**Kick-off memo: left myoelectric forearm and hand**

People who have lost their left hand below the elbow need a powered prosthetic forearm and hand for carrying, holding and using tools. They will wear it without a glove. We expect to make 200 a year, each fitted to one wearer.

**Fit**
- Each limb comes as a scan. The reference limb is 72 mm wide over the elbow and ends 163 mm short of the wrist line. Two muscles give usable signals.
- Palm up to 95 mm wide; up to 185 mm from wrist line to fingertips; wrist joint up to 70 mm across.
- Whole arm up to 1,250 g.

**Use**
- Thumb against fingertips: 70 N, opening at least 100 mm, shut within 0.5 s.
- Thumb against the side of the index finger: 60 N.
- A held grip must not drain the battery.
- Static loads on the hand: 10 kg hung on open fingers, 20 kg hung from the shut hand with the arm down. The fit on the limb must bear 50 N along and across.
- The other hand sets the wrist. It turns all the way round and bends 65 degrees toward the palm and 40 degrees back, held or yielding as the wearer chooses.
- The hand comes off without tools, but never by accident.
- 250,000 grips in its life, and 300 in a ten-hour day on one charge.

**Supply and surroundings**
- Nominal 11.1 V. Clinics have medical chargers of 12.6 V, 0.5 A. Nothing may move while charging.
- The grip must open when the muscle signals fail, and also when the supply is dead.
- Sweat, rain and kitchen splashes.

**Making it**
We are a small prosthetics maker with a precision machine shop. We can't pay for hard moulds for shapes that change with the wearer. One fitter assembles each arm with hand tools.

The designer's answer:

**What the grip asks of the knuckles**

I start with the fingers, because their length sets every force behind them. A natural finger reaches 88 mm from knuckle to tip, so 70 N there is 6.2 N m, shared by index and middle finger. The 20 kg load hangs about 32 mm from the knuckles and asks 6.3 N m. One lever therefore serves both cases. With 8 mm between the pivot and the pulling pin, the two fingers need about 790 N of pull.

**One drive for the grip**

I first consider a motor in each finger. At 35 N a finger needs 3.1 N m, and a 35 degree swing in 0.5 s is 1.2 rad/s, or 3.8 W. A 10 mm gear motor, which is what fits a finger, gives 1.5 W. So one motor closes everything.

It is a flat brushless motor, 43 mm across and 7 mm thick, with its axis through the palm. A flat strain wave reducer of 100:1 sits on the same axis. Rated torque is 55 mN m x 100 x 0.7 = 3.9 N m, and the peak is 8 N m at 4.5 A. The fingertip gap of 119 mm closes over 1.39 rad of output, so 70 N takes 70 x 0.119 / 1.39 = 6.0 N m on average before friction. I estimate 7.7 N m with friction at full grip. That margin is thin. The reducer stands 11 N m.

A worm would hold the grip for nothing, but at about 0.35 efficiency it would halve the force. I use a permanent-magnet brake of 50 mN m on the rotor instead. The 20 kg load sends back 790 N x 2.6 mm / 100 = 21 mN m.

The output is an eccentric with 3.6 mm throw. It runs in a bronze shoe and slides an aluminium plate 4.8 mm toward the wrist; 4.8 / 8 rad is about the fingers' 35 degrees. Index and middle finger hang on polyurethane straps with an aramid core. Each pulls 395 N, against 4 kN for the cord. A rigid link would pass every knock to the plate, whereas a strap folds when the finger is knocked shut. Ring and little finger follow through close-wound springs, so they yield round an object. A crank on the same eccentric closes the thumb through a forked steel link. The crank's stub runs in a bridge over it, which keeps the tilt off the output bearing.

**A thumb for two grips**

The thumb must also meet the side of the index finger. Setting it by hand would occupy the hand that holds the object, so a second, 10 mm motor swings the thumb's root through 35 degrees. It drives a single-start worm and a bronze sector, five teeth of a 36-tooth wheel: 1.2 mN m x 16 x 0.8 x 36 x 0.35 = 0.19 N m, enough for an unloaded thumb. With a lead angle of 4.8 degrees the worm locks itself. I estimate that the side grip loads it with 2.1 N m.

**A wrist that bends both ways**

The palm covers end 2 mm before the wrist's ring. With a single pin on the centre line, their 28 mm rim would swing back 28 x sin 65 = 25 mm and need a gap that long. I use two pins, 40 mm apart, each just inside the rim. One gives 75 degrees toward the palm, the other 45 degrees back.

A flat steel bolt in the middle link drops into toothed ears and locks both hinges, in steps of 18.75 and 15 degrees. With 10 kg on the fully open fingers, 100 mm from the extension pin, it takes 10 N m. Pushed in and turned, its button leaves the wrist on its springs. These hold it straight with at least 0.33 N m, against at most 0.28 N m from the hand's own weight.

For rotation, twelve ball plungers press on a ring with 24 holes. 10 kg on the middle finger, 16.5 mm off the axis when it is nearly shut, asks 1.65 N m. Shared with the index finger it hangs 19 to 23 mm off and asks 1.9 to 2.3 N m. Six plungers, at their weakest 15 N each, would hold 1.75 N m and let the wrist turn; twelve hold 2 x 1.75 = 3.5 N m. At their strongest, 22 N each, it takes 3.5 x 22 / 15 = 5.1 N m to turn the wrist.

The hand's stem has a groove 1.5 mm deep. Two opposed hooked plates sit in it, and either one holds the hand. Each must move up to 1.8 mm, so only both buttons together free it.

**163 mm between wrist and limb**

The wrist's rotator and plug take the first 50 mm. A pack of 75 x 60 x 21 mm fits between 81 and 157 mm, with the controller on top. Beside the limb the pack would thicken the forearm by 21 mm.

Ten hours at 104 mA for all the electronics is 1.04 Ah. Three hundred grips, with 0.8 s of movement at no more than 4.7 A, add 0.31 Ah. The pack holds 1.5 Ah.

A plug with four rings, rated 6 A, carries supply and bus through the turning wrist. From there the wires run through the stem and form a loop in the palm that feeds the hinges. The leads of port, electrodes and wrist have loops that reach the elbow opening, so they are plugged in outside.

**Materials for 200 arms**

Shell, socket, covers and finger skins are PA12, printed from powder, because this needs no mould and takes each wearer's shape. Load-bearing hand parts are milled from 7075, with inside corners at cutter radius. Eccentric, crank, worm and wrist link are 42CrMo4, where aluminium would be too large. Finger pads are silicone, moulded onto the skins and keyed through holes in a rib.

**Assembly and service**

The rotator goes into the shell from the wrist end. Pack, controller and socket follow through the elbow, and four screws hold the socket. The hand is built round its frame: motor and brake from the back, reducer and eccentric from the palm, then the finger levers, plate, thumb, board and wrist, and last the finger skins and covers. Each finger skin comes off with one screw while the covers stay on.

A key on the charging port opens the grip whatever the electrodes say. With no power, a 1.5 mm hexagon key through the back of the hand turns the rotor and opens the grip about 5 mm a turn. A charger on the port cuts off the hand.

**Check against the brief**

- Palm 84 of 95 mm, hand 166 of 185 mm, wrist 62 of 70 mm: met.
- Mass: 997 g budgeted. Hard covers and the wrist hinge may bring it to 1,105 g, which leaves 145 g for the bellows and the closed gaiter asked for below: to be weighed with them.
- 70 N and 60 N grips: to be tested; the first needs 7.7 of 8 N m, and a stronger motor if friction proves higher. The torque for the second has still to be worked out.
- Opening 119 mm (at least 100), shut in 79.5 / 210 = 0.38 s (at most 0.5): met by calculation. With the thumb to the side it opens only about 60 mm.
- Held grip without current: met by the brake, with 50 mN m against about 25 at full grip.
- 10 kg: not shown yet. The stress that 10 N m puts in the lock's bolt and ears must be worked out, and the torque with the wrist bent. With the wrist straight and locked, shared by index and middle finger, it asks at most 2.3 of the 3.5 N m that the plungers hold.
- 20 kg: to be tested. With the arm down and the wrist locked, the brake holds it by calculation. Across the arm it can turn the wrist: shared by index and middle finger it asks up to 2 x 2.3 = 4.6 N m, and the plungers are sure to hold only 3.5 N m.
- Fit on the limb, 50 N: to be tested. This, not the hand, limits what the wearer can lift. Above 50 N, which is an arm of 1.25 kg and 3.8 kg more, it can slip off the limb and the load fall, so the wearer's instructions must forbid lifting more than 3.8 kg. Whoever has to carry more needs a shoulder harness that bears the load and the arm. It isn't designed yet, and the buyer has still to say whether this limit will do.
- Wrist 360, 75 and 45 degrees, held or sprung: to be tested. The angles (65 and 40 asked) and the springs (0.33 against 0.28 N m) are met, but the lock's strength is open, and turning the wrist against as much as 5.1 N m has to be tried with the other hand. If that is too stiff, it needs weaker plungers and a rotation lock. Locked, it keeps about 1 degree of play.
- Removal without tools: met by the two buttons. Never by accident: to be tested with the other hand round the ring, as both buttons stand 0.3 mm proud.
- Opening with a dead supply: met; the key turns the rotor against the brake's 50 mN m.
- Supply 11.1 V, charger 12.6 V and 0.5 A: met by pack and port.
- One fitter with hand tools: to be tried on the first arm.
- Opening without muscle signals, charging cut-off: to be tested with the electronics.
- One day's charge: to be tested. By calculation it takes 1.35 of 1.5 Ah, so a pack that has lost more than a tenth of its capacity falls short. It must then be replaced.
- 250,000 grips: to be tested. By my estimate the sliding plate comes closest to its fatigue limit; the stress at its slots must be worked out first.
- Splashes: missed. A bulkhead helps, but the bent wrist stands open, and can pinch. The thumb's window is also open under its gaiter. The covers must end at the bulkhead, and a silicone bellows from there to a rim on the stem, sealed round the lock's button, must keep water and fingers out of the wrist; the gaiter must close all round the thumb. Against sweat and rain, the port, the knuckles, the release buttons and the socket's rim need seals too. The bellows has to be tried at full bend, where the back edge of the covers, 52 mm from the pin, swings out 2 x 52 x sin 37.5 = 63 mm. The stiffness of both has to be worked out against the wrist springs and both motors.

Three more weak spots are for the buyer to judge. The printed socket is stiffer than a soft liner. Index and middle finger don't spread. The thumb's swing stops before the palm lies flat and open.

The model that follows doesn't yet have the bellows and the closed gaiter. Please don't release it without both: a finger could be pinched or water get in.

design.py (build123d, millimetres) builds the pieces and their assembly, and ends with product, the parts list, where each made piece names the folder of its shop programs. Its other words: bodies: what moves as one, the first standing still; joins: how the copies of a body hold; joints: a tree, each at 0 in the pose drawn; stops: copies that meet at the end of a range; loops: pins that close a linkage; couples: gears, screws, belts and cables; followers: pushed along until they touch; springs: their two ends; cables: drawn only; order: each copy with the way it comes from, and how far; show: about six seconds of the product at work; stands: false if it is held, hung or bolted down; mounted: what a wall, door or bench holds; carries: the load of its use; yearly: how many are made in a year; spec: the ratings, loads, sizes and flows of such a product; aside: pushed off its place meanwhile; drives: what moves each axis; tools: tool points with their payload; unit: two parts of one bought reducer or screw. Part 1 of 4:

FILE: design.py
"""Left myoelectric forearm prosthesis: two-motor hand, passive wrist, forearm shell and inner socket."""
import math
from collections import namedtuple
from functools import cache

from build123d import *


X, Y, Z = Vector(1, 0, 0), Vector(0, 1, 0), Vector(0, 0, 1)
DRILL_POINT = 140
Bore = namedtuple("Bore", "kind at along d depth through chamfered point", defaults=[False, True, DRILL_POINT])  # kind: drill, ream, tap or seat (flat floor)


def polar(r, angle, centre=(0, 0)):
    return (centre[0] + r * math.cos(math.radians(angle)), centre[1] + r * math.sin(math.radians(angle)))


def aim(start, end):
    return math.degrees(math.atan2(end[1] - start[1], end[0] - start[0]))


def circle_of(r, count, first=0):
    return [polar(r, first + 360 * k / count) for k in range(count)]


def about(centre, angle):
    """A clockwise turn of a sketch about a point."""
    return Pos(*centre) * Rot(0, 0, -angle) * Pos(-centre[0], -centre[1])


# ---------------------------------------------------------------- sizes
# The arm's frame: x along the forearm toward the elbow from the ribbed ring, y toward the little finger, z out of the palm.
# A turned outline is its first z, then (diameter, z where it ends) for each step.
WRIST_HEIGHT, ARM_SLOPE = 51.6, 20
LEAD = 0.3  # lead-in of bores and shaft ends
FINE, LIGHT, PRESS = 0.01, 0.02, 0.03  # interference of ground seats and thin eyes, of small pins, of larger pins and bushes; bearing journals drawn at size are k5
SNUG = 0.02  # play of pilots, and of seats that are filled with retaining compound
CENTRED = 0.005  # play of the reducer's pilots, which are gauged in the machine
RUN = 0.05  # play of running fits
PITCH = {2: 0.4, 2.5: 0.45, 3: 0.5, 4: 0.7, 5: 0.8, 14: 1}
CLEAR = {2: 2.2, 2.5: 2.7, 3: 3.2}

# Forearm. A row is one section: its top (x, z), its bottom (x, z) and half its width.
SHELL_WALL, SHELL_FULL = 2.2, 2.1
SHELL_ROWS = [(12, 30, 12, -29.8, 29.9), (15, 31.3, 15, -30.8, 31), (19.5, 31.2, 19.5, -31.5, 31.3), (27, 32.9, 27, -33.2, 33),
              (50, 33, 50, -35, 34), (80, 33.3, 80, -36.2, 35), (125, 35.3, 125, -38, 36.5), (170, 37, 170, -39.2, 38), (205, 37.5, 212, -41, 39.5)]
ELBOW_ROWS = [(222, 37.5, 238, -42.5, 40), (231, 37.5, 254, -42, 40.5), (237, 37.6, 274, -36.7, 40), (242, 38.5, 286, -29, 39.5)]
WING_ROWS = [(247, 40.5, 296, -20.5, 38.5), (256, 46, 311, -5, 36.5), (268, 56, 326, 13, 36)]
RUN_OUT = [(6, 30, 6, -30, 30), (274, 61, 333, 22, 36)]  # the shell's hollow runs past both ends
SHELL_TRIM = [(238, 50), (240.5, 38), (247, 32.5), (262, 28), (277, 20.5), (286, 12.5), (291, 2.5), (293, -8.5), (294.5, -20), (296, -40)]
SOCKET_WALL, SOCKET_GAP = 1.3, 0.8
STUMP_ROWS = [(162, 2, 162, -7, 4.5), (165, 10, 165, -15, 12), (174, 19, 174, -24, 20), (190, 26, 192, -31, 25), (207, 31, 215, -36, 28)]
BRIM_ROWS = [(247, 40.3, 299, -22, 38.2), (251, 42, 307, -16.5, 37.5), (256, 44.5, 312.5, -4, 36.3), (268, 55, 326, 13, 36)]
SOCKET_TRIM = [(252, 58), (253, 43), (261, 37), (275, 33), (288, 26), (298, 17), (304, 7.5), (308, -2), (313, -12), (325, -30)]
SOCKET_SCREWS = [(255, 20), (269.5, -31)]  # x, z
SOCKET_HEAD, SOCKET_SINK, HEAD_RING = (9.5, 1.2), 0.6, (6.2, 6.8)
BRIM_BEAD = (2.5, 0.5)  # wide, proud
SOCKET_PAD, SOCKET_POST = (2.9, 5.2), (5.4, 11, 0.6)  # depths of the socket's pads under the skin; barrel, flange and its thickness
ELECTRODE, ELECTRODE_AT = (27, 18, 9.5), (199, 22.5, -2)
MOUNT_WALL, MOUNT_Z = 1.2, (2.2, 3.2, 6, 7.2)  # the electrode's mount: flange, neck and bead
BATTERY, BATTERY_AT = (75, 60, 21), (119, 0, -12.5)
CONTROLLER, CONTROLLER_AT, CASE_WALL = (53, 28, 9), (125, 0, 8.5), 1
CONTROL_BOARD, CONTROL_HOLES, CONTROL_Z, BOARD_R = (50, 25, 1), [(-21.5, 9), (21.5, 9), (-12.5, -9.5), (12.5, -9.5)], 2.7, 2
CONTROL_PLUGS = {"battery": (20.3, -4.5, 90), "hand": (-20.3, -4.5, 270), "port": (0, -9.1, 0), "flexor": (13.5, 9.1, 180), "extensor": (6.2, 9.1, 180)}  # x, y, turn
LID_HOOKS, HOOK_W = [(-12, 1), (-19, -1), (19, -1)], 5  # x, side
PORT_AT, PORT_D, PORT_RIM, PORT_SEAT = (94, 0, 33), 14, 18, (-3.6, -1.2)
PORT_SPLIT = 0.6  # between the power button and the opening key

# Palm covers. A row is one section: x, how far creases and soft corners are rounded, and its ten corners (y, z) from the back round the thumb side.
COVER_WALL, COVER_END, COVER_SEAM = 1.5, -8, -19
SEAM_JOG = (-27.5, -1)  # x, y: at the wrist the covers part on their crest, to pass the hinge
PALM_ROWS = [
    (-6, 9, 9, (0, -28), (-17, -23), (-27, -9), (-27, 9), (-17, 24), (0, 28.2), (17, 24), (27, 9), (27, -9), (17, -23)),
    (-14, 7, 10, (0, -30.5), (-19, -26), (-30, -10), (-30.5, 13), (-18, 27), (-1, 29), (18, 27), (30, 14), (30, -10), (19, -26)),
    (-27, 4, 10, (0, -32), (-25, -28.5), (-35, -11), (-37, 22), (-25, 34.5), (-4, 32.5), (15, 28.5), (35, 22), (36, -10), (25, -28.5)),
    (-40, 2.5, 10, (0, -32), (-31, -29), (-40.5, -8), (-43.5, 33), (-34, 51), (-6, 46.5), (10, 27), (38, 24), (39, -10), (31, -29)),
    (-46, 2.5, 9, (0, -32), (-34, -29), (-42, -5), (-44, 37), (-36.5, 54.5), (-5, 50.5), (9, 27), (38.5, 24), (39.5, -10), (34, -29)),
    (-54, 2.5, 7, (0, -32), (-38, -29), (-43.5, 0), (-44, 41), (-38.5, 55), (-5, 50.5), (8, 27), (39, 24), (40, -10), (38, -29)),
    (-63, 2.5, 6, (0, -32), (-39.5, -30), (-43.5, 2), (-44, 43), (-39.5, 53.5), (-5, 49), (8, 26), (39, 23), (40, -10), (39.5, -30)),
    (-84, 2.5, 6, (0, -32), (-39.5, -30), (-43.5, 2), (-44, 43), (-39.5, 52), (-5, 48), (8, 25), (39, 22), (40, -10), (39.5, -30))]
# The faceted front of the palm, seen from the side at each y: corners (x, z) from the mound down to the knuckles.
NOSE_ROWS = [(-46, (-57, 57), (-61, 43), (-66.5, 20), (-73.5, 4)), (-39, (-65, 57), (-72.5, 44), (-76.5, 24), (-78.5, 4)),
             (-12, (-65, 57), (-76.5, 40), (-81.5, 26), (-80.5, 4)), (28, (-65, 57), (-73, 40), (-78, 18), (-80.5, 4)),
             (43, (-58, 57), (-64, 40), (-70, 18), (-77, 4))]
LIP = [(-75, -12), (-70, -25), (-67, -30.5), (-52, -36)]  # the lip under the knuckles
KNUCKLE, KNUCKLE_R = (-80, -6), 10.2
CHEEK, CHEEK_R, CHEEK_Y = (-65.5, -12.7), 12, 38.5
CAP_D, CAP_PROUD, CAP_DISH, CHEEK_CROWN, SEAM_GROOVE = 10, 0.3, 0.5, 0.4, 0.4
CAP_T, CAP_LIP, BOSS_FLOOR = 2.1, (11.2, 0.9), 2.4
NEAR_CAPS = [(-56.5, 21), (-24, 8), (-42.5, -16)]  # x, z
SEAM_PEGS, PEG_D = [(-77.3, 19), (-31.5, 34)], 3  # x, z
PEG_PLAY, PEG_FLOAT = 0.3, 0.4  # the rear peg stands in a slot, with this much more room toward the front one
COVER_RIB, KEY_HOLE = 1.4, 3.4  # ribs inside the back rest on the motor cap; a key reaches the rotor shaft between them
BULKHEAD_X, BULKHEAD_GAP, BUTTON_ROOM = (-20.2, -19.2), 0.4, 4.9  # a wall across the palm's mouth, close round the hinge
THUMB_WINDOW = [(-47.5, 60), (-47.5, 46), (-62, 28, 3), (-90, 27.3), (-90, 60)]  # x, z
WINDOW_PLAN = [(-45, -8.5), (-95, -8.5), (-95, -39.6), (-67, -39.6), (-60, -38), (-52, -37.6), (-45, -35.8)]  # x, y
GAITER_AT, GAITER_ROLL, GAITER_TAB, GAITER_STUDS = (-47.5, -23, 51.8), -8, (4.5, 22, 0.9), [(2.4, -7), (2.4, 8)]
TAB_SLOPE = 15  # down the back of the mound
GAITER_ROWS = [(0.5, 1.1, 0.5, 0.1, 12.8), (-8.5, 2.4, -8.5, 0.5, 13.3), (-14.5, 4.1, -14.5, 0.7, 13), (-19.5, 5.5, -19.5, 2, 11.5), (-25.5, 7.2, -25.5, 4.9, 8.5), (-31.5, 9, -31.5, 8, 4)]

# Digits, level as they lie, from the pivot. A row: centre (x, z), slope, half depth, half width.
FINGER_PITCH, DIGIT_FULL, BARREL_HALF, DISC_SEAT, DISC_RIM = 19, 2.7, 8.9, (8, 1.6), 1.3
FINGER_ROOT = [(0, -0.2, 0, 9.7, 8.7), (-10, -0.3, 2, 9.6, 8.7), (-20, 0.4, 5, 9, 8.6), (-29, 1.4, 13, 8.7, 8.5)]
FINGER_END = [(-36, 3.6, 24, 8.7, 8.5), (-46.5, 10, 31, 7.4, 8.2), (-58, 17.5, 40, 7, 7.9), (-65.5, 25.5, 50, 5.8, 7.5), (-71, 31.7, 42, 6, 7.3), (-75, 34.5, 33, 5.3, 6.5)]
FINGER_SEAM = [(-36, 7.5), (-42.5, 8), (-53, 13.5), (-61, 20), (-67, 24.7), (-73, 26), (-86, 27)]
FINGER_RIB = [(-38, 5), (-42, 10.5), (-52, 16), (-61, 23.5), (-69.5, 33.5), (-74, 34.5), (-74.5, 31.5), (-66.5, 22), (-52, 10)]
FINGER_KEYS = [(-44, 8.7), (-51, 12.5), (-58, 17.7), (-64, 23), (-69.7, 30)]  # the pad runs through these holes in the rib
FINGER_BEND = (-30, 1.6)  # the shorter fingers shrink toward this point
FINGER_SIZES = {"Long": (1, 1), "Ring": (0.86, 0.96), "Little": (0.68, 0.9)}  # length, girth
FINGERS = {"index": (-1.5, 0, 0), "middle": (-0.5, 0, -1.5), "ring": (0.5, 2, -1.5), "little": (1.5, 4, -1.5)}  # place, fan, lean
THUMB, THUMB_CRANK = (-62, -14, 36), 5  # the pivot lies this far inboard of the thumb, nearly in line with the crank's ball
THUMB_ROWS = [(0, 3, 4, 10, 9), (-14, 4.8, 6, 10, 9.2), (-22, 6.2, 5, 9.6, 9.4), (-33, 7, 0, 9.9, 9.8), (-45, 6.2, 0, 9.5, 9.8),
              (-57, 6.8, 6, 8.5, 9.4), (-66, 8.4, 11, 7.4, 8.6), (-71, 9.5, 13, 5.8, 7.2)]
THUMB_SEAM = [(-19.5, -8), (-21, -2), (-25.5, 5), (-33, 7), (-50, 6), (-61, 10), (-65, 15), (-66, 20)]
THUMB_RIB = [(-19, 0), (-30, 2.5), (-60, 4), (-71, 7.5), (-71, 11.5), (-58, 12), (-19, 10)]
THUMB_KEYS = [(-41, 6), (-49, 5.7), (-56.5, 6.4), (-64, 8)]

# Main drive, about its own axis
DRIVE_X = -44
FRAME_R, FRAME_BOTTOM, FRAME_TOP, WEB = 23.2, -24, -3, (-15.5, -12)
FRAME_FRONT, FRAME_BACK, FRAME_SIDE, BAR_BOTTOM, BAR_HALF = -25, 24.5, 23.6, -21, 35
STATOR_D, STATOR_SEAT, WINDING_D, SPLINE_D, SPLINE_SEAT, SPLINE_T = 43, -17, 41, 40, -9, 5
LUGS, SPLINE_BOLTS, FLEX_BOLTS, BRAKE_BOLTS = circle_of(24.5, 4, 45), circle_of(17.3, 6), circle_of(6.5, 6), circle_of(7.2, 2)
SIDE_X, SIDE_SCREW_Z, SIDE_DOWEL_Z = (-12.5, 12.5), -13.5, -7
YOKE_BOLTS = [(y, z) for y in (-14, 14) for z in (-17.5, -8)]
APRON_BOLTS = [(-22.5, -21.8), (-22.5, 21.8)]
BRACKET_BOLTS, BRACKET_STAY, BRACKET_DOWEL_Z = [(-3.3, -12.3), (3.3, -12.3)], (0, -7), -0.5  # y, z from the pivot: a key reaches them under the finger
CAP_PILOT, CAP_FACE, CAP_BACK, CAP_BOSS = -22, -23.8, -25.2, -27.9
BRAKE_Z, BRAKE_GAP = (-23.6, -19.9), 0.2  # the shim under the brake is chosen by depth gauge before the cap goes on
LID_PILOT, LID_BORE, LID_SPIGOT, LID_FLANGE, LID_TOP = 42, 27.5, -4.7, -1.2, 3.8
ROTOR_BEARING, OUTPUT_BEARING, OUTPUT_Z, FLEX_TOP = (3, 7, 3), (20, 31, 5), -2, -3.2
# The frame's bearing locates the rotor. The cap's slides in its seat, on a wave washer that has 0.13 left before it lies flat.
ROTOR_SEAT, SLIDING_SEAT, WAVE_WASHER = ROTOR_BEARING[1] - FINE, ROTOR_BEARING[1] + FINE, (5.5, 6.9, 0.25)  # bore, outside, fitted height
OUTPUT_SEAT = OUTPUT_BEARING[1] - LIGHT  # still tight when the lid is warm; both fits together take 0.015 of the bearing's play
KEY_SOCKET = (1.5, 1.8, 2.4)  # across flats, deep, drilled: an ISO 2936 key turns the rotor against its brake, and opens a dead hand 5 mm a turn
HUB_FLOOR, HUB_TOP = -18.2, -16.2
ROTOR_SHAFT = [CAP_FACE - ROTOR_BEARING[2], (3, CAP_FACE), (4 + LIGHT, HUB_TOP), (5, -15.7), (4.2, WEB[0]), (3, -7.7)]
HUB_OUT, HUB_IN = [-22.5, (21 - RUN, -17), (22.5, HUB_TOP)], [-22.5, (19, HUB_FLOOR), (4, HUB_TOP)]
THROW, CAM_ANGLE, CAM_RANGE = 3.6, 36, (-71, 14)
OPPOSED_GRIP, LATERAL_GRIP = 8.5, 4.5  # where the pads meet; the rest of the range takes up play, pads and straps
ECCENTRIC_D, ECCENTRIC_Z, ROOT_R, SQUARE, SQUARE_R = 10, (3.6, 7.9), 0.5, 7.5, 2.1
CAM_OUT = [-4.7, (6, FLEX_TOP), (22.5, OUTPUT_Z), (OUTPUT_BEARING[0] + FINE, ECCENTRIC_Z[0]), (19.2, 11.7)]  # the flexspline's spigot, k5, and the journal are ground in one holding
SHOE, SHOE_Z, SHOE_TRAVEL = (15, 13.6, 4.1), (4.2, 7.8), (-0.9, 0.8)  # long, wide, corner
CRANK_R, CRANK_T, BALL_Z, BALL_D, BALL_RING, STUD_L = 13.5, 5.3, 20.5, 8, (11, 3), 4
# The crank's stub runs in the bridge: at full grip it takes 750 N, and leaves the output bearing 300 N and no tilt.
BRIDGE_BUSH, BRIDGE_Z, BRIDGE_UNDER, BRIDGE_STEP = (6, 8), (13.7, 16.7), 8.3, (34.6, 13.2)
BRIDGE_FEET, FOOT_D, COVER_POST = [(20.7, 0), (-10, 17.5), (0.5, 20.1)], 6.3, (6.9, 19, 19.2)
FOOT_FLOAT = 0.2  # the rear spigot locates the bridge; the front one clocks it in a slot this much longer than wide, and the side one has this play all round
CRANK_SOCKET, CRANK_COLLAR, CRANK_STUB = 3.9, BRIDGE_Z[0] - ECCENTRIC_Z[1] - 0.1, BRIDGE_Z[1] - ECCENTRIC_Z[1]
PLATE_Z, PLATE_T, PLATE_END, PLATE_TRAVEL = 4.3, 3, 22.8, (-4.3, 0.75)
# Two magnets, one north up and one south up, pass the Hall sensor 2.1 below it: +25 mT open, -24 mT shut, and zero in the middle of the travel, at 10 mT a mm.
HALL_AT, MAGNET, MAGNET_PITCH, SENSOR_ARM = (-13.2, 7.4), (3, 2), 6.5, (-5.6, 21, 25.8)  # the sensor's x, z; the arm's end and flanks
MAGNETS = [(HALL_AT[0] - sum(PLATE_TRAVEL) / 2 + side * MAGNET_PITCH / 2, sum(SENSOR_ARM[1:]) / 2) for side in (-1, 1)]
GUIDES, GUIDE_D, GUIDE_LONG, GUIDE_FLANGE = [(-20, 0), (17, -10.5), (17, 10.5)], 4.5, 5.2, 6.4
GUIDE_Z = (-0.8, 0.55, 3.6, 4.3)  # pilot, flats and flange, from the lid's top
POST_OUT = [-5, (6.5, -4.2), (5, 0), (4 - RUN, 2.8)]

# Knuckles
PIVOT_D, LINK_PIN_D, LINK_ARM, LINK_ANGLE, LINK_LENGTH = 4, 3, 8, 98, 13.5
LINK_PIN = polar(LINK_ARM, LINK_ANGLE)
BLADE, CORE_W, CORE_SLOT, CORE_FLOOR, FORK_R, BUSH = 6, 12, 6.2, -7.2, 2, (4, 5.5, 6)
STRAP, STRAP_END, STRAP_SKIN, THIMBLE = (3, 1.1, 2.1), (9.6, 3), 0.6, 0.3  # radius of the eye, half thickness, blend; the eye round the post
BRACKET_BACK, BRACKET_FOOT, FOOT_HALF, FOOT_Z = DRIVE_X + FRAME_FRONT - KNUCKLE[0], 2.5, 5.8, (-14.8, -3)
STAY_FACE, HEEL = 5, (6.1, -6.1, 1.2)  # the core's heel meets the bracket's foot when the finger is fully open
FINGER_TONGUE, THUMB_TONGUE = [(0, 0, 5.8), (-27, 1.2, 3.3)], [(-1, -0.9, 4.2), (-34, 10, 2.5)]
SKIN_SCREW, SKIN_FLOOR, TAPER_RUN = 10.2, 3, 1.03  # along the tongue's back; nylon under the head; the pocket's taper runs on past the tongue

# Thumb base, from the thumb's pivot with x along the positioning axis
BASE_TILT, ROLL_RANGE = 15, (-2, 33)
# The worm holds 0.7 N m in the opposition grip and 2.1 N m in the lateral one: 22 and 68 MPa at the root of one tooth.
MODULE, WHEEL_TEETH, WHEEL_X, WHEEL_HUB, WHEEL_W, WHEEL_HEX, BACKLASH = 0.8, 36, 10, 4, 7, 7, 0.06
WHEEL_SECTOR, WHEEL_RECESS = (235, 285), 18
WORM_D, WORM_L, WORM_SHAFT, WORM_FLAT = 9.6, 8, 2.5, 1
WORM_PILOT, WORM_BUSH = 2 * WORM_FLAT, (4, 3)  # the shaft's round end, inside its flat; outside and length of both bushes, which bear 15 MPa at most
WORM_CHAMFER = (2, 1.5)  # deep and long: both ends are cut back to under the root; the wheel bears on the middle 4.4
WORM_LEAD, WORM_ANGLE = math.pi * MODULE, math.degrees(math.atan(MODULE / WORM_D))
WORM_AT = (WHEEL_X + WHEEL_HUB - WHEEL_W / 2, -(MODULE * WHEEL_TEETH + WORM_D) / 2)
TOWER_X, TOWER_Y, TOWER_Z, BLOCK_X, WORM_GAP = (4.3, 21), -25.4, (-26, 7.3), 14.6, WORM_L / 2 + 0.55
BLOCK_Y, WORM_CHEEK, WHEEL_ROOM, WHEEL_FLOOR, LUG_Y = 5.6, -22.2, -15.7, -11.6, (-24, -19)
THUMB_MOTOR, MOTOR_FACE, MOTOR_LOCK_Z, CLIP_AT, CLIP_T = (10, 28), -13.5, -19, (-14, -7.5), 0.6
BASE_T, SIDE_DOWEL_OUT = 4.2, 2.8  # the plate that carries the tower, and how far the frame's dowels stand into it
BASE_Y = (-FRAME_SIDE - THUMB[1] - BASE_T, -FRAME_SIDE - THUMB[1])
BASE_BOSS_D, BASE_BOSS_Y = 6, BASE_Y[0] - 0.6  # under the heads of its two screws
CARRIER_HALF, CARRIER_R, CARRIER_FLOOR, THUMB_CORE_W = 7, 5, 7.6, 8
TONGUE_SLOPE, CRANK_STEPS, NECK_Y = 18, (-7, -8.6, -15), 1  # along the tongue: end of the hub, start of the offset, end of the neck
CARRIER_OUT = [-CARRIER_R, (17.5, WHEEL_X + WHEEL_HUB), (6 - RUN, 21.05), (4, 21.8), (6 - RUN, 23.2)]
CARRIER_BUSH_OUT, CARRIER_BUSH_IN = [BLOCK_X - 0.5, (10.5, BLOCK_X), (8 + PRESS, TOWER_X[1])], [BLOCK_X - 0.5, (6.02, TOWER_X[1])]
LEVER, LEVER_ANGLE, LEVER_BOSS = 15, -55, 10.6
LEVER_PIN = [5.2, (4 + PRESS, LEVER_BOSS), (4 + PRESS, 17.5), (6.5, 18.5)]
SWIVEL_OUT, SWIVEL_IN = [-2.4, (9, 2.4), (6.5, 4.3)], [-2.4, (4.1, 4.3)]
FORK_HALF, FORK_GAP, FORK_T, TRUNNION_D = 7.1, 4.6, 4.4, 2.5

# Wrist: the turned pieces have their z along the arm's x
RING_D, RING_X, RING_WEB, RIBS, RIB_DEPTH = 61, (-6, 5), (0.2, 4.4), 150, 0.15
COLLAR_OUT = [5.4, (57.5, 7.2), (56.5, 8.2), (57.5, 9.8), (56, 10.8), (57.5, 12), (54.8, 15), (53.8, 17), (54.8, 21)]
HOUSING_FACE, HOUSING_FLANGE, HOUSING_END = 8, 10.5, 37
COLLAR_IN = [5.4, (52, HOUSING_FLANGE), (43.2, 14.5), (51.5, 21)]
COLLAR_BORE, COLLAR_BOLTS = 55, circle_of(23.6, 5, 36)
WRIST_BEARING, WRIST_BEARING_X = (20, 27, 4), (HOUSING_FACE, 33)
HOUSING_OUT = [HOUSING_FACE, (52 - RUN, HOUSING_FLANGE), (43, 15), (30, HOUSING_END)]
# The front bearing is pressed onto the sleeve first, and slides into its seat; the sleeve is then pressed into the rear one, whose inner ring stands on the anvil.
HOUSING_IN = [HOUSING_FACE, (27 + FINE, HOUSING_FACE + WRIST_BEARING[2]), (25.4, WRIST_BEARING_X[1]), (27 - LIGHT, HOUSING_END)]
HOLDER_SCREW, HOLDER_FLOOR = (29.5, 16.6), (44, 46)  # x and radius under the head; x of the floor
DETENT_R, DETENTS, DETENT_HOLE, DETENT_RING = 18, 24, 2.2, (22.2, 41, 1)
PLUNGERS, PLUNGER, PLUNGER_X, DETENT_BALL = 12, (5, 12), 7.8, 3
FLANGE_D, FLANGE_X, FLANGE_NOTCH, LATCH_COVER_D = 41, (2, 6.5), 4.4, 43.4
SLEEVE_OUT = [FLANGE_X[0], (FLANGE_D, FLANGE_X[1]), (22, HOUSING_FACE), (20, HOUSING_END), (19, 38.3), (20 - RUN, 40.5)]
SLEEVE_IN = [FLANGE_X[0], (16, SLEEVE_OUT[-1][1])]
RING_BOLTS, SUNK_HEAD = circle_of(17, 2, 60) + circle_of(17, 2, 120), 5.6
KEYS, KEY, KEY_X = [(2.2, -14.4), (2.2, 14.4)], (3, 10), -2.6
STEM_D, STEM_END, STEM_BORE = 16 - RUN, 41, 7
STEM_OUT = [-29, (53, 0), (STEM_D, 1.9), (13, 3.65), (STEM_D, STEM_END)]
CONTACTS, PLUG_PIN, PLUG_NECK, PLUG_FLOAT = (10, 18), 6, (9, 7.6), 0.35  # the socket in the stem; the plug's pin, its neck and flats, and its room to float
PLUG_PLAY = 0.15  # of the pin in its socket: warm and damp, the nylon takes up 0.1 of it
LATCH_T, LATCH_HALF, LATCH_EYE, LATCH_STROKE = 1.5, 11.8, 16.8, 1.8
LATCH_HOOK, LATCH_HEAD, LATCH_END = 11, (21, 24), 28  # from the axis
LATCH_SLOT, SPRING_POCKET = (2 * LATCH_HALF + 0.4, LATCH_T + 0.2), (4.2, 1, 4.6)  # width and depth; width and x of both floors
BUTTON_HALF, BUTTON_X, BUTTON_PROUD = 6, (-1.8, 4.8), 0.3
LOCK_SPRING, LATCH_SPRING = (0.4, 3.6, 12), (0.4, 3.4, LATCH_HEAD[0] - LATCH_HOOK)  # wire, outside, fitted length

# Wrist hinge, in (x, z) of the arm. It is double-acting: the link swings on the stem for flexion, the yoke on the link for extension,
# each about a pin just inside the covers' rim, which so stays clear of the ring. Straight, both are shut on their stops by preloaded springs.
FLEX_AT, FLEXION, FLEX_STEPS, FLEX_R = (-14, 21), 75, 4, 13.2
EXTEND_AT, EXTENSION, EXTEND_STEPS, EXTEND_R = (-12, -19.3), 45, 3, 15
HINGE_D, HINGE_BUSH, EAR_R, EAR_Y = 4, (5.5, 3), 4.1, (7.6, 11.2)
LINK_HALF, LINK_X, LINK_GAP, LINK_TIE, COIL_GAP = 7.5, (-17, -8.5), 3, (10.8, 14.5), 6
LINK_BELLY, LINK_EYES, CHEEK_ROOT = -19, (3.7, 4.4), 0.2  # its front beside the lock; radii round the flexion and the extension pin, and beside the torsion spring
WEB_X, WEB_TOP, STEM_TOP, CROSSBAR_X, EAR_BOTTOM = -5.5, 8.3, 15.2, -2.6, 2
HORN, RIM_R = 1.8, 43.5  # the stop horns stand above the teeth; the covers' rim swings over the stem at this radius
YOKE_X, YOKE_HALF, HORN_X = DRIVE_X + FRAME_BACK, 17, -0.4
ANCHOR, SPRING_Y, PIN_NECK, PIN_HEAD = (-3.9, 11), 15.3, 1.8, 2.5  # the centring springs pull 2 x 13.4 N on a 12.3 mm arm: 330 N mm, against the hand's own 260 at most
CENTRING_SPRING = (1, 7.6, 4.6, 2.2, 2.5)  # wire, outside, eye, pin to first coil, coned length: at full flexion 43 N, 1040 MPa in the eyes and 880 in the coils
HINGE_PIN = [-SPRING_Y - 1.9, (PIN_HEAD, -SPRING_Y - 0.6), (PIN_NECK, 0.6 - SPRING_Y), (HINGE_D, SPRING_Y - 0.6), (PIN_NECK, SPRING_Y + 0.6), (PIN_HEAD, SPRING_Y + 1.9)]
# The torsion spring shuts the extension with 340 N mm, against the hand's own 275 at most. Fully extended it carries 640 N mm, 1130 MPa (1240 inside the coil);
# its bore is then 10.25, and its body 11.4 long. The legs press it down on its arbor.
COIL_R, COIL_WIRE, COIL_PITCH, COIL_TURNS, ARBOR_D = 6, 1.5, 1.6, 6, 9.2
COIL_TOP, COIL_ROOM, COIL_LEGS = EXTEND_AT[1] + ARBOR_D / 2 + COIL_WIRE, 7.7, (WEB_X - 0.3, YOKE_X + 0.3)
LOCK_X, LOCK_T, LOCK_SLOT, LOCK_BITE, LOCK_STROKE, LOCK_SPRING_Z = FLEX_AT[0], 1.5, 1.62, 2, 4.8, -0.4
LOCK_Z = (EXTEND_AT[1] + EXTEND_R - LOCK_BITE, FLEX_AT[1] - FLEX_R + LOCK_BITE)
LOCK_AT, LOCK_ROD, LOCK_BUTTON = (-17.2, 3.6), [LINK_GAP, (3 + LIGHT, LINK_HALF), (4, 26.5)], (9, 21.6, 39)
CATCH_PIN, CATCH_Y, CATCH_TURN, CATCH_SEAT = (2, 8), 24.2, 60, 0.4

# Hand board
HAND_BOARD, HAND_BOARD_AT = (31, 29, 1), (DRIVE_X, 27.6, 4)
HAND_HOLES = [(x, HAND_BOARD_AT[2] - SIDE_DOWEL_Z) for x in SIDE_X]
HAND_PLUGS = {"wrist": (10.8, -6.5, 90), "phases": (0, 9.8, 180), "sensors": (0, 11.1, 180), "thumb": (-8, -11, 0)}  # x, y, turn


def based(x, z):
    """A place (x, z) of the arm, in the thumb base's frame."""
    return polar(math.hypot(x - THUMB[0], z - THUMB[2]), math.degrees(math.atan2(z - THUMB[2], x - THUMB[0])) - BASE_TILT)


def tongue_back(far):
    """The plane on the back of a finger's tongue, that far from its root, looking out."""
    (_, _, root), (x, z, tip) = FINGER_TONGUE
    out = math.degrees(math.atan2(z, x) + math.acos((root - tip) / math.hypot(x, z)))
    (x, z), (u, v) = polar(far, out - 90, polar(root, out)), polar(1, out)
    return Plane((x, 0, z), Y, (u, 0, v))


# Places
ARM = Pos(0, 0, WRIST_HEIGHT) * Rot(0, -ARM_SLOPE, 0)
TO_X, TO_Y, FLIP = Rot(0, 90, 0), Rot(-90, 0, 0), Rot(180, 0, 0)  # where a piece's z points
AXIAL, DRIVE = ARM * TO_X, ARM * Pos(DRIVE_X, 0, 0)
FLEX_AXIS, EXTEND_AXIS, ANCHOR_AXIS, LOCK_AXIS = (ARM * Pos(x, 0, z) * TO_Y for x, z in (FLEX_AT, EXTEND_AT, ANCHOR, LOCK_AT))
LATCHES = [AXIAL * Rot(0, 0, turn) for turn in (0, 180)]
CAM = DRIVE * Rot(0, 0, CAM_ANGLE - 90)
ROOTS = {f: Pos(KNUCKLE[0], place * FINGER_PITCH, KNUCKLE[1]) * Rot(fan, 0, 0) for f, (place, fan, _) in FINGERS.items()}
LEANS = {f: ROOTS[f] * Rot(0, ARM_SLOPE + lean, 0) for f, (_, _, lean) in FINGERS.items()}
LINKS = {f: Pos((LEANS[f] * Pos(LINK_PIN[0], 0, LINK_PIN[1])).position) * Rot(fan, 0, 0) for f, (_, fan, _) in FINGERS.items()}
POSTS = [(link.position.X + LINK_LENGTH - DRIVE_X, link.position.Y) for link in LINKS.values()]
BASE, DIGIT = ARM * Pos(THUMB) * Rot(0, -BASE_TILT, 0), ARM * Pos(THUMB) * Rot(0, ARM_SLOPE, 0)
THUMB_SKIN = DIGIT * Pos(0, -THUMB_CRANK, 0)
WORM, LEVER_AXIS = BASE * Pos(*WORM_AT) * Rot(0, 0, 90), DIGIT * Rot(0, 90 - LEVER_ANGLE, 0)
BALL, CROSS = (CAM * Pos(CRANK_R, 0, BALL_Z)).position, (LEVER_AXIS * Pos(0, 0, LEVER)).position
FORK_LENGTH, TRUNNION = (BALL - CROSS).length, (DIGIT.position - CROSS).cross(BALL - CROSS).normalized()
FORK = Plane(CROSS, BALL - CROSS, (BALL - CROSS).cross(TRUNNION)).location
SWIVEL = Plane(CROSS, TRUNNION, DIGIT.position - CROSS).location
GAITER, TAB = Pos(GAITER_AT) * Rot(GAITER_ROLL, 0, 0), Rot(0, TAB_SLOPE, 0)
ECCENTRIC_AT = polar(THROW, CAM_ANGLE - 90)
SKIN_SEAT = tongue_back(SKIN_SCREW)
BOARD = ARM * Pos(HAND_BOARD_AT) * TO_Y
CASE = ARM * Pos(CONTROLLER_AT)
FAR_SCREW = (SIDE_X[1], FRAME_SIDE, SIDE_SCREW_Z - 1.5)
COVER_SCREWS = [Plane((x, THUMB[1] + y, z), X, -Y) for (x, z), y in zip(NEAR_CAPS, (LUG_Y[0], BASE_Y[0], BASE_Y[0]))]
COVER_SCREWS += [Plane(X * DRIVE_X + p, X, out) for p, out in ((FAR_SCREW, Y), (COVER_POST, Z))]  # the far cover's
KEY_WAY = Plane((DRIVE_X, 0, CAP_BOSS), X, -Z)
ELECTRODES = [Pos(ELECTRODE_AT[0], side * ELECTRODE_AT[1], ELECTRODE_AT[2]) * Rot(0, 0, side * 9) * Rot(-90 * side, 0, 0) for side in (-1, 1)]

# Drilled holes, by piece
HOLES = {
    "frame": [*[Bore("tap", (*p, FRAME_TOP), -Z, 2, 4.2) for p in LUGS], *[Bore("tap", (*p, FRAME_BOTTOM), Z, 2, 4.5) for p in LUGS],
              *[Bore("tap", (*p, WEB[1]), -Z, 2, WEB[1] - WEB[0], True) for p in SPLINE_BOLTS],
              *[Bore("tap", (*p, BAR_BOTTOM), Z, 2, 4.2) for p in APRON_BOLTS],
              Bore("seat", (0, 0, WEB[0]), Z, ROTOR_SEAT, ROTOR_BEARING[2]), Bore("drill", (0, 0, WEB[1]), -Z, 6.1, WEB[1] - WEB[0], True),
              *[Bore("tap", tuple(p), X, 2.5, *((5.2, True) if abs(p.Y) > FRAME_R or abs(p.Y) < 10 and p.Z < WEB[0] else (4.8 if bolt == BRACKET_STAY else 4.2, False)))
                for r in ROOTS.values() for bolt in (*BRACKET_BOLTS, BRACKET_STAY) for p in [(r * Pos(BRACKET_BACK - DRIVE_X, *bolt)).position]],
              *[Bore("ream", tuple((r * Pos(BRACKET_BACK - DRIVE_X, 0, BRACKET_DOWEL_Z)).position), X, 3 - LIGHT, 3.1) for r in ROOTS.values()],
              *[Bore("tap", (FRAME_BACK, y, z), -X, 2.5, 4.3) for y, z in YOKE_BOLTS],
              *[Bore("tap", (x, -FRAME_SIDE, SIDE_SCREW_Z), Y, 3, 6) for x in SIDE_X], *[Bore("ream", (x, -FRAME_SIDE, SIDE_DOWEL_Z), Y, 3 - LIGHT, 3.4) for x in SIDE_X],
              Bore("tap", FAR_SCREW, -Y, 2.5, 3.6), *[Bore("tap", (x, FRAME_SIDE, SIDE_DOWEL_Z), -Y, 2, 3.7) for x in SIDE_X]],
    "motor cap": [*[Bore("drill", (*p, FRAME_BOTTOM), -Z, CLEAR[2], FRAME_BOTTOM - CAP_BACK, True) for p in LUGS],
                  *[Bore("drill", (*p, CAP_FACE), -Z, CLEAR[2], CAP_FACE - CAP_BACK, True) for p in BRAKE_BOLTS],
                  Bore("drill", (0, 0, CAP_FACE), -Z, 5.5, CAP_FACE - CAP_BOSS, True), Bore("seat", (0, 0, CAP_FACE), -Z, SLIDING_SEAT, ROTOR_BEARING[2] + WAVE_WASHER[2])],
    "lid": [*[Bore("drill", (*p, LID_FLANGE), -Z, CLEAR[2], LID_FLANGE - FRAME_TOP, True) for p in LUGS],
            *[Bore("tap", (*p, LID_TOP + GUIDE_Z[0]), -Z, 2.5, depth) for places, depth in ((GUIDES, 3.7), (BRIDGE_FEET, 4.5)) for p in places]],
    "bridge": [*[Bore("drill", (*p, BRIDGE_STEP[1]), -Z, CLEAR[2.5], BRIDGE_STEP[1] - LID_TOP - GUIDE_Z[0], True) for p in BRIDGE_FEET], Bore("tap", COVER_POST, -Z, 2.5, 4.5),
               Bore("ream", (0, 0, BRIDGE_Z[0]), Z, BRIDGE_BUSH[1], BRIDGE_Z[1] - BRIDGE_Z[0], True)],
    "cam": [*[Bore("tap", (*p, FLEX_TOP), Z, 2.5, 4.2) for p in FLEX_BOLTS], Bore("tap", (THROW, 0, CAM_OUT[-1][1]), -Z, 3, 6.2)],
    "crank": [Bore("tap", (CRANK_R - THROW, 0, CRANK_T), -Z, 4, CRANK_T, True)],
    "guide": [Bore("drill", (0, 0, GUIDE_Z[0]), Z, CLEAR[2.5], GUIDE_Z[-1] - GUIDE_Z[0], True)],
    "plate": [Bore("ream", (*p, PLATE_T), -Z, 4, PLATE_T, True) for p in POSTS] + [Bore("drill", (*p, PLATE_T), -Z, MAGNET[0] + 0.1, PLATE_T, True) for p in MAGNETS],
    "post": [Bore("tap", (0, 0, POST_OUT[-1][1]), -Z, 2.5, POST_OUT[-1][1] - POST_OUT[0], True)],
    "bracket": [Bore("ream", (0, BLADE / 2, 0), -Y, BUSH[1], BLADE, True), Bore("ream", (BRACKET_BACK, 0, BRACKET_DOWEL_Z), -X, 3.02, 3.4),
                *[Bore("drill", (BRACKET_BACK, *bolt), -X, CLEAR[2.5], BRACKET_FOOT, True) for bolt in BRACKET_BOLTS],
                Bore("drill", (BRACKET_BACK, *BRACKET_STAY), -X, CLEAR[2.5], BRACKET_BACK - STAY_FACE, True)],
    "finger core": [Bore("ream", (x, CORE_W / 2, z), -Y, d, CORE_W, True) for x, z, d in ((0, 0, PIVOT_D - FINE), (*LINK_PIN, LINK_PIN_D - FINE))]
    + [Bore("tap", tuple(SKIN_SEAT.origin), -SKIN_SEAT.z_dir, 2.5, 5.8)],
    "base": [*[Bore(kind, (s, y, n), Y, d, BASE_Y[1] - y, True) for kind, d, y, places in (
        ("drill", CLEAR[3], BASE_BOSS_Y, [(DRIVE_X + x, SIDE_SCREW_Z) for x in SIDE_X]), ("ream", 3.02, BASE_Y[0], [(DRIVE_X + x, SIDE_DOWEL_Z) for x in SIDE_X]),
        ("tap", 2.5, BASE_Y[0], NEAR_CAPS[1:])) for s, n in (based(*p) for p in places)],
        Bore("tap", (based(*NEAR_CAPS[0])[0], LUG_Y[0], based(*NEAR_CAPS[0])[1]), Y, 2.5, LUG_Y[1] - LUG_Y[0], True),
        Bore("ream", (TOWER_X[1], 0, 0), -X, 8, TOWER_X[1] - BLOCK_X, True), Bore("tap", (TOWER_X[1], WORM_AT[1], MOTOR_LOCK_Z), -X, 3, 6, True),
        Bore("tap", (TOWER_X[1], *CLIP_AT), -X, 2, 4),
        Bore("ream", (*WORM_AT, TOWER_Z[0]), Z, THUMB_MOTOR[0] + RUN, MOTOR_FACE - TOWER_Z[0], chamfered=False, point=118),
        Bore("ream", (*WORM_AT, MOTOR_FACE), Z, WORM_BUSH[0], TOWER_Z[1] - MOTOR_FACE, True, False)],
    "carrier": [Bore("ream", (0, CARRIER_HALF, 0), -Y, PIVOT_D - FINE, 2 * CARRIER_HALF, True)],
    "thumb core": [Bore("ream", (0, THUMB_CORE_W / 2, 0), -Y, BUSH[1], THUMB_CORE_W, True), Bore("ream", (0, 0, LEVER_BOSS), -Z, 4, 5.5)],
    "swivel": [Bore("ream", (4.5, 0, 0), -X, TRUNNION_D + RUN, 9, True)],
    "fork": [Bore("ream", (0, FORK_HALF, 0), -Y, TRUNNION_D - LIGHT, 2 * FORK_HALF, True), Bore("seat", (FORK_LENGTH, 0, FORK_T / 2), -Z, BALL_RING[0], (FORK_T + BALL_RING[1]) / 2)],
    "collar": [Bore("tap", (*p, HOUSING_FLANGE), Z, 2, 4, True) for p in COLLAR_BOLTS],
    "housing": [*[Bore("drill", (*p, HOUSING_FACE), Z, CLEAR[2], HOUSING_FLANGE - HOUSING_FACE, True) for p in COLLAR_BOLTS],
                *[Bore("tap", (*p, HOUSING_FACE), Z, PLUNGER[0], HOUSING_OUT[2][1] - HOUSING_FACE, True) for p in circle_of(DETENT_R, PLUNGERS)],
                *[Bore("tap", (0, side * HOUSING_OUT[-1][0] / 2, HOLDER_SCREW[0]), Y * -side, 2, 2.5, True) for side in (-1, 1)]],
    "sleeve": [Bore(kind, (*p, FLANGE_X[0]), Z, d, FLANGE_X[1] - FLANGE_X[0], True) for kind, d, places in (("tap", 2.5, RING_BOLTS), ("ream", KEY[0] - FINE, KEYS)) for p in places],
    "latch cover": [Bore("drill", (*p, 0), Z, d, FLANGE_X[0], True) for d, places in ((CLEAR[2.5], RING_BOLTS), (KEY[0] + 0.1, KEYS)) for p in places],
    "stem": [*[Bore("ream", (-z, EAR_Y[1], x), -Y, d, 2 * EAR_Y[1], True) for (x, z), d in ((FLEX_AT, HINGE_D - FINE), (ANCHOR, HINGE_D - LIGHT))],
             *[Bore("drill", (*p, CROSSBAR_X), Z, KEY[0] + 0.1, -CROSSBAR_X, True) for p in KEYS]],
    "link": [*[Bore("ream", (x, LINK_HALF, z), -Y, d, 2 * LINK_HALF, True) for (x, z), d in ((FLEX_AT, HINGE_BUSH[0]), (EXTEND_AT, HINGE_D - LIGHT))],
             Bore("ream", (LOCK_AT[0], LINK_HALF, LOCK_AT[1]), -Y, 3, LINK_HALF - LINK_GAP, True), Bore("drill", (LOCK_X, LINK_HALF, LOCK_SPRING_Z), -Y, 4, LINK_HALF - LINK_GAP, True)],
    "yoke": [Bore("ream", (EXTEND_AT[0], EAR_Y[1], EXTEND_AT[1]), -Y, HINGE_BUSH[0], 2 * EAR_Y[1], True),
             *[Bore("drill", (LINK_X[0], *p), -X, CLEAR[2.5], LINK_X[0] - YOKE_X, True) for p in YOKE_BOLTS]],
    "lock rod": [Bore("ream", (0, 2, CATCH_Y), -Y, CATCH_PIN[0] - FINE, 4, True, False)],
}


# ---------------------------------------------------------------- features

SIDE = Plane((0, 0, 0), (1, 0, 0), (0, -1, 0))  # sketches in (x, z)
CUT, KEEP = Mode.SUBTRACT, Mode.INTERSECT


def up(sketch, z0, z1, mode=Mode.ADD):
    """Extrudes a sketch in (x, y) from z0 to z1."""
    return extrude(Plane.XY.offset(z0) * sketch, z1 - z0, dir=Z, mode=mode)


def across(sketch, y0, y1, mode=Mode.ADD):
    """Extrudes a sketch in (x, z) from y0 to y1."""
    return extrude(SIDE.offset(-y0) * sketch, y1 - y0, dir=Y, mode=mode)


def along(sketch, x0, x1, mode=Mode.ADD):
    """Extrudes a sketch in (y, z) from x0 to x1."""
    return extrude(Plane.YZ.offset(x0) * sketch, x1 - x0, dir=X, mode=mode)


def outline(*corners):
    """A polygon; a third number rounds that corner."""
    with BuildSketch() as s:
        area = sum(a[0] * b[1] - b[0] * a[1] for a, b in zip(corners, corners[1:] + corners[:1]))
        Polygon(*[c[:2] for c in corners[::1 if area > 0 else -1]], align=None)
        for c in corners:
            if len(c) > 2:
                fillet(s.vertices().sort_by_distance((*c[:2], 0))[0], c[2])
    return s.sketch


def pad(x0, x1, y0, y1, r=0):
    with BuildSketch() as s, Locations(((x0 + x1) / 2, (y0 + y1) / 2)):
        RectangleRounded(abs(x1 - x0), abs(y1 - y0), r) if r else Rectangle(abs(x1 - x0), abs(y1 - y0))
    return s.sketch


def discs(d, *centres):
    with BuildSketch() as s, Locations(*(centres or [(0, 0)])):
        Circle(d / 2)
    return s.sketch


def slot(d, run, centre, toward):
    """A hole drawn out by run along the line to another place."""
    with BuildSketch() as s, Locations(centre):
        SlotCenterToCenter(run, d, rotation=aim(centre, toward))
    return s.sketch


def belt(*circles):
    """What a taut band round circles (x, y, r) encloses; they are listed anticlockwise."""
    touch = []
    for a, b in zip(circles, circles[1:] + circles[:1]):
        way = math.degrees(math.atan2(b[1] - a[1], b[0] - a[0]) - math.acos((a[2] - b[2]) / math.dist(a[:2], b[:2])))
        touch.append((polar(a[2], way, a), polar(b[2], way, b)))
    with BuildSketch() as s:
        with BuildLine():
            for (p, q), (r, _) in zip(touch, touch[1:] + touch[:1]):
                TangentArc(q, r, tangent=Line(p, q) % 1)
        make_face()
    return s.sketch


def turned(profile, plane=Plane.XY, mode=Mode.ADD):
    """Revolves corners (r, z) about the plane's normal."""
    return revolve(Plane(plane.origin, plane.x_dir, -plane.y_dir) * outline(*profile), Axis(plane.origin, plane.z_dir), mode=mode)


def blended(r, *sketches):
    """Sketches joined, with the radius that a cutter leaves in their inside corners."""
    with BuildSketch() as s:
        add(list(sketches))
        offset(amount=r)
        offset(amount=-r)
    return s.sketch

def stepped(steps, inside=False):
    """The corners (r, z) of a turned outline, with a lead-in on each edge that has room for it; grooves stay square."""
    radii, ends, way = [d / 2 for d, _ in steps[1:]], [steps[0], *(z for _, z in steps[1:])], -1 if inside else 1
    grooves, corners = [j for j in range(1, len(radii) - 1) if not inside and radii[j] < min(radii[j - 1], radii[j + 1])], []
    for k, r in enumerate(radii):
        room = ends[k + 1] - ends[k] > 4 * LEAD
        first, last = (room * (j not in grooves) * min(LEAD, way * (r - radii[j]) if 0 <= j < len(radii) else LEAD) for j in (k - 1, k + 1))
        corners += [(r - way * first, ends[k]), (r, ends[k] + LEAD)] if first > 0 else [(r, ends[k])]
        corners += [(r, ends[k + 1] - LEAD), (r - way * last, ends[k + 1])] if last > 0 else [(r, ends[k + 1])]
    return list(dict.fromkeys((round(r, 4), z) for r, z in corners))


def lathed(outside, inside=None):
    """Revolves a turned piece from its outlines."""
    return turned(stepped(outside) + (stepped(inside, True)[::-1] if inside else [(0, outside[-1][1]), (0, outside[0])]))


def tube(bore, d, z0, z1, mode=Mode.ADD, plane=Plane.XY):
    return turned([(bore / 2, z0), (d / 2, z0), (d / 2, z1), (bore / 2, z1)], plane, mode)


def pilot(hole):
    """The drill that goes before a tap or reamer: its diameter and depth."""
    if hole.kind == "tap":
        return hole.d - PITCH[hole.d], hole.depth + 2 * PITCH[hole.d]
    return (round(hole.d - 0.16, 1), hole.depth + 0.6) if hole.kind == "ream" else (hole.d, hole.depth)


def drilled(holes):
    """Cuts holes as the tools leave them: lead-in, full size, pilot and point."""
    for h in holes:
        r, (d, deep), lead = h.d / 2, pilot(h), h.chamfered * {"drill": 0, "tap": 0.1}.get(h.kind, LEAD)
        mouth = [(0, 0), (r + lead, 0), (r, lead), (r, h.depth)]
        floor = [(0, h.depth)] if h.through or h.kind == "seat" else [(d / 2, h.depth), (d / 2, deep), (0, deep + d / 2 / math.tan(math.radians(h.point / 2)))]
        turned(list(dict.fromkeys(mouth + floor)), Plane(h.at, z_dir=h.along), CUT)


def bounded(curve, *corners):
    """A spline closed by straight lines through further corners."""
    with BuildSketch() as s:
        with BuildLine():
            Spline(*curve)
            Polyline(curve[-1], *corners, curve[0])
        make_face()
    return s.sketch


def smooth(rows, steps, counts):
    """Further rows on curves that pass through the given ones and never overshoot them."""
    rates = [[(v - u) / h for u, v in zip(a, b)] for a, b, h in zip(rows, rows[1:], steps)]
    slopes = [rates[0], *([2 * p * q / (p + q) if p * q > 0 else 0 for p, q in zip(a, b)] for a, b in zip(rates, rates[1:])), rates[-1]]
    return [[(1 + 2 * t) * (1 - t) ** 2 * a + t * (1 - t) ** 2 * h * p + t * t * (3 - 2 * t) * b + t * t * (t - 1) * h * q
             for a, b, p, q in zip(rows[k], rows[k + 1], slopes[k], slopes[k + 1])]
            for k, (h, n) in enumerate(zip(steps, counts)) for t in (i / n for i in range(n))] + [rows[-1]]


def limb(rows, full, step):
    """A smooth solid through oval sections (top x, top z, bottom x, bottom z, half width); full: 2 is an ellipse."""
    steps = [(math.dist(a[:2], b[:2]) + math.dist(a[2:4], b[2:4])) / 2 for a, b in zip(rows, rows[1:])]
    turns = [(math.sin(t), -math.cos(t)) for t in (math.radians(22.5 * k + 11.25) for k in range(16))]
    oval = [(s / size, c / size) for s, c in turns for size in [(abs(s) ** full + abs(c) ** full) ** (1 / full)]]
    wires = []
    for x1, z1, x0, z0, half in smooth(rows, steps, [max(round(h / step), 1) for h in steps]):
        points = [Vector((x1 + x0 + c * (x1 - x0)) / 2, half * s, (z1 + z0 + c * (z1 - z0)) / 2) for s, c in oval]
        wires.append(Wire([Edge.make_spline(points, periodic=True, parameters=list(range(17)))]))
    return Solid.make_loft(wires)


def inset(rows, wall):
    """The rows of a limb, a wall further in."""
    return [(x1 - f * (x1 - x0), z1 - f * (z1 - z0), x0 + f * (x1 - x0), z0 + f * (z1 - z0), half - wall)
            for x1, z1, x0, z0, half in rows for f in [wall / math.hypot(x1 - x0, z1 - z0)]]


def digit(rows, tip):
    """A finger or thumb through its rows, closed by a dome of that length."""
    x, z, slope, deep, wide = rows[-1]
    dome = [(*polar(tip * far, 180 - slope, (x, z)), slope, deep * size, wide * size) for far, size in ((0.5, 0.8), (0.85, 0.48), (1, 0.12))]
    return limb([(*polar(d, 90 - a, (x, z)), *polar(d, 270 - a, (x, z)), w) for x, z, a, d, w in rows + dome * bool(tip)], DIGIT_FULL, 4)


def shrunk(corners, wall):
    """A polygon's corners with each side moved in by wall."""
    points = [Vector(c) for c in corners]
    hand = math.copysign(1, sum(a.cross(b).Z for a, b in zip(points, points[1:] + points[:1])))
    normals = [Z.cross(b - a).normalized() * hand for a, b in zip(points, points[1:] + points[:1])]
    return [tuple(p + (m + n) * (wall / (1 + m.dot(n))))[:2] for p, m, n in zip(points, normals[-1:] + normals, normals)]


def eased(points, cuts):
    """A closed wire through corners, each rounded over that much of its sides."""
    toward = lambda p, q, cut: p + (q - p) * min(cut / (q - p).length, 0.46)
    bends = [(toward(p, a, cut), p, toward(p, b, cut)) for a, p, b, cut in zip(points[-1:] + points, points, points[1:] + points[:1], cuts)]
    return Wire([e for a, b in zip(bends, bends[1:] + bends[:1]) for e in (Edge.make_bezier(*a), Edge.make_line(a[2], b[0]))])


def seat(solid, start, out):
    """The plane that touches a solid where a line leaves it, looking out."""
    point, normal = max(solid.find_intersection_points(Axis(start, out)), key=lambda hit: hit[0].dot(out))
    return Plane(point, z_dir=normal * math.copysign(1, normal.dot(out)))


# ---------------------------------------------------------------- skin

@cache
def forearm(wall=0):
    return limb(inset(SHELL_ROWS + ELBOW_ROWS + WING_ROWS, wall), SHELL_FULL, 9)


@cache
def palm(wall=0):
    """The palm's outer body, or the room a wall further in."""
    flat = [(*r[:3], *(v for c in r[3:] for v in c)) for r in PALM_ROWS]
    steps = [a[0] - b[0] for a, b in zip(flat, flat[1:])]
    sections = []
    for x, crease, soft, *yz in smooth(flat, steps, [round(h / 4) for h in steps]):
        lean = 1 + 0.3 * math.exp(-((x + 33) / 9) ** 2)  # keeps the wall on the mound's steep back
        corners = shrunk(list(zip(yz[::2], yz[1::2])), wall * lean)
        sections.append(eased([Vector(x, y, z) for y, z in corners], [20, soft, 12, crease, crease, crease + 2, 9, 11, 12, soft]))
    facets = [eased([Vector(x, y, z) for x, z in shrunk([*front, *LIP, (20, -45), (20, 70)], wall)], [3] * 10) for y, *front in NOSE_ROWS]
    with BuildPart() as p:
        add(Solid.make_loft(sections))
        add(Solid.make_loft(facets, ruled=True), mode=KEEP)
    return p.part.solid()


def sized(points, size):
    return [(FINGER_BEND[0] + (x - FINGER_BEND[0]) * FINGER_SIZES[size][0], FINGER_BEND[1] + (z - FINGER_BEND[1]) * FINGER_SIZES[size][0], *rest) for x, z, *rest in points]


@cache
def finger(size):
    girth = FINGER_SIZES[size][1]
    return digit(FINGER_ROOT + [(x, z, a, d * g, w * g) for k, (x, z, a, d, w) in enumerate(sized(FINGER_END, size)) for g in [girth if k else (1 + girth) / 2]], 5.5 * girth)


@cache
def thumb():
    return digit(THUMB_ROWS, 5.3)


def knuckle_slot(gap):
    return belt((*KNUCKLE, KNUCKLE_R + gap), (*CHEEK, CHEEK_R + gap))


def past(trim, gap=0):
    """What lies beyond a trim line at the elbow."""
    line = [(x + gap, z + gap) for x, z in trim]
    return bounded(line, (360, line[-1][1]), (360, 90), (line[0][0], 90))


@cache
def socket_seats():
    return [seat(forearm(), (x, 0, z), Y * side) for side in (-1, 1) for x, z in SOCKET_SCREWS]


@cache
def cap_seats():
    """Over the cover screws, and last over the rotor shaft's key socket."""
    return [seat(palm(), boss.origin, boss.z_dir).offset(-0.2) for boss in (*COVER_SCREWS, KEY_WAY)]


# ---------------------------------------------------------------- forearm

def make_forearm_shell():
    x, _, floor = BATTERY_AT
    with BuildPart() as shelf:
        for end in (-24, 24):
            along(pad(-15, 15, -45, floor), x + end - 0.8, x + end + 0.8)
        up(pad(x - 30, x + 30, -15, 15, 3), floor - 1.5, floor)
        add(forearm(SHELL_WALL / 2), mode=KEEP)
    with BuildPart() as p:
        add(forearm())
        add(limb(inset([RUN_OUT[0], *SHELL_ROWS[2:], *ELBOW_ROWS, *WING_ROWS, RUN_OUT[1]], SHELL_WALL), SHELL_FULL, 9), mode=CUT)
        across(past(SHELL_TRIM), -60, 60, CUT)
        mouth = SHELL_ROWS[0][0]
        tube(50, 59.4, mouth, COLLAR_OUT[-1][1], plane=Plane.YZ)
        turned([(0, mouth), (COLLAR_BORE / 2 + 0.5, mouth), (COLLAR_BORE / 2, mouth + 0.5), (COLLAR_BORE / 2, 30), (0, 30)], Plane.YZ, CUT)
        add(shelf.part)
        tube(0, PORT_RIM + 3, *PORT_SEAT, plane=Plane(PORT_AT))
        tube(0, PORT_RIM + 0.3, PORT_SEAT[1], 5, CUT, Plane(PORT_AT))
        tube(0, PORT_D + 0.2, -6, 0, CUT, Plane(PORT_AT))
        for plane in socket_seats():
            tube(0, 9, -SOCKET_PAD[0], -1.4, plane=plane)
            tube(0, SOCKET_HEAD[0] + 0.4, -SOCKET_SINK, 1, CUT, plane)
            tube(0, SOCKET_POST[0] + 0.3, -5, 0, CUT, plane)
    return p.part


def electrode_outline(more=0):
    long, wide, _ = ELECTRODE
    return pad(-long / 2 - more, long / 2 + more, -wide / 2 - more, wide / 2 + more, 3 + more)


def make_inner_socket():
    rows = STUMP_ROWS + inset(ELBOW_ROWS[1:] + WING_ROWS, SHELL_WALL + SOCKET_GAP)
    room = [(x1 + d, z1, x0 + d, z0, half) for k, (x1, z1, x0, z0, half) in enumerate(inset(rows, SOCKET_WALL)) for d in [(SOCKET_WALL, 0.8, 0.3, 0)[min(k, 3)]]]
    with BuildPart() as groove:
        add(limb(inset(ELBOW_ROWS + BRIM_ROWS, SOCKET_WALL), SHELL_FULL, 9))
        across(past(SOCKET_TRIM, -1.1), -60, 60, CUT)
    with BuildPart() as brim:  # rolled back toward the shell's edge, from a bead
        add(limb(inset(ELBOW_ROWS + BRIM_ROWS, -BRIM_BEAD[1]), SHELL_FULL, 9))
        across(past(SOCKET_TRIM, -BRIM_BEAD[0]), -60, 60, KEEP)
        add(limb(ELBOW_ROWS + BRIM_ROWS, SHELL_FULL, 9))
        across(past(SHELL_TRIM, 0.3), -60, 60, KEEP)
        across(past(SOCKET_TRIM, 1), -60, 60, CUT)
        add(groove.part, mode=CUT)
    (top, floor), (barrel, flange, thick) = SOCKET_PAD, SOCKET_POST
    with BuildPart() as p:
        add(limb(rows, SHELL_FULL, 7))
        add(brim.part)
        for place in ELECTRODES:  # frames round the electrodes
            extrude(place * Pos(0, 0, -3) * electrode_outline(MOUNT_WALL + 2.5), MOUNT_Z[2] + 3)
        add(limb(room, SHELL_FULL, 7), mode=CUT)
        across(past(SOCKET_TRIM), -60, 60, CUT)
        for place in ELECTRODES:
            extrude(place * electrode_outline(MOUNT_WALL), 8, mode=CUT)
            extrude(place * Pos(0, 0, MOUNT_Z[1]) * electrode_outline(MOUNT_WALL + 1.2), -9, mode=CUT)
        for plane in socket_seats():
            turned([(0, -top), (4.4, -top), (9, -4.9), (6.5, -floor - thick), (0, -floor - thick)], plane)
            tube(0, barrel + 0.1, -9, 0, CUT, plane)
            tube(0, flange + 0.3, -floor - thick - 0.3, -floor, CUT, plane)  # the post lies flush toward the limb
    return p.part


def make_electrode_mount():  # buttoned into the socket's window; its bridge keeps the electrode on the skin
    (face, neck, bead, end), high = MOUNT_Z, ELECTRODE[2]
    with BuildPart() as p:
        up(electrode_outline(MOUNT_WALL + 1), face, neck)
        up(electrode_outline(MOUNT_WALL), neck, bead)
        loft([Plane.XY.offset(z) * electrode_outline(MOUNT_WALL + more) for z, more in ((bead, 0.7), (end, 0))])
        up(pad(-7, 7, -20, 20) & electrode_outline(MOUNT_WALL), end, high + 1)
        up(electrode_outline(-0.2), 0, high, CUT)
    return p.part
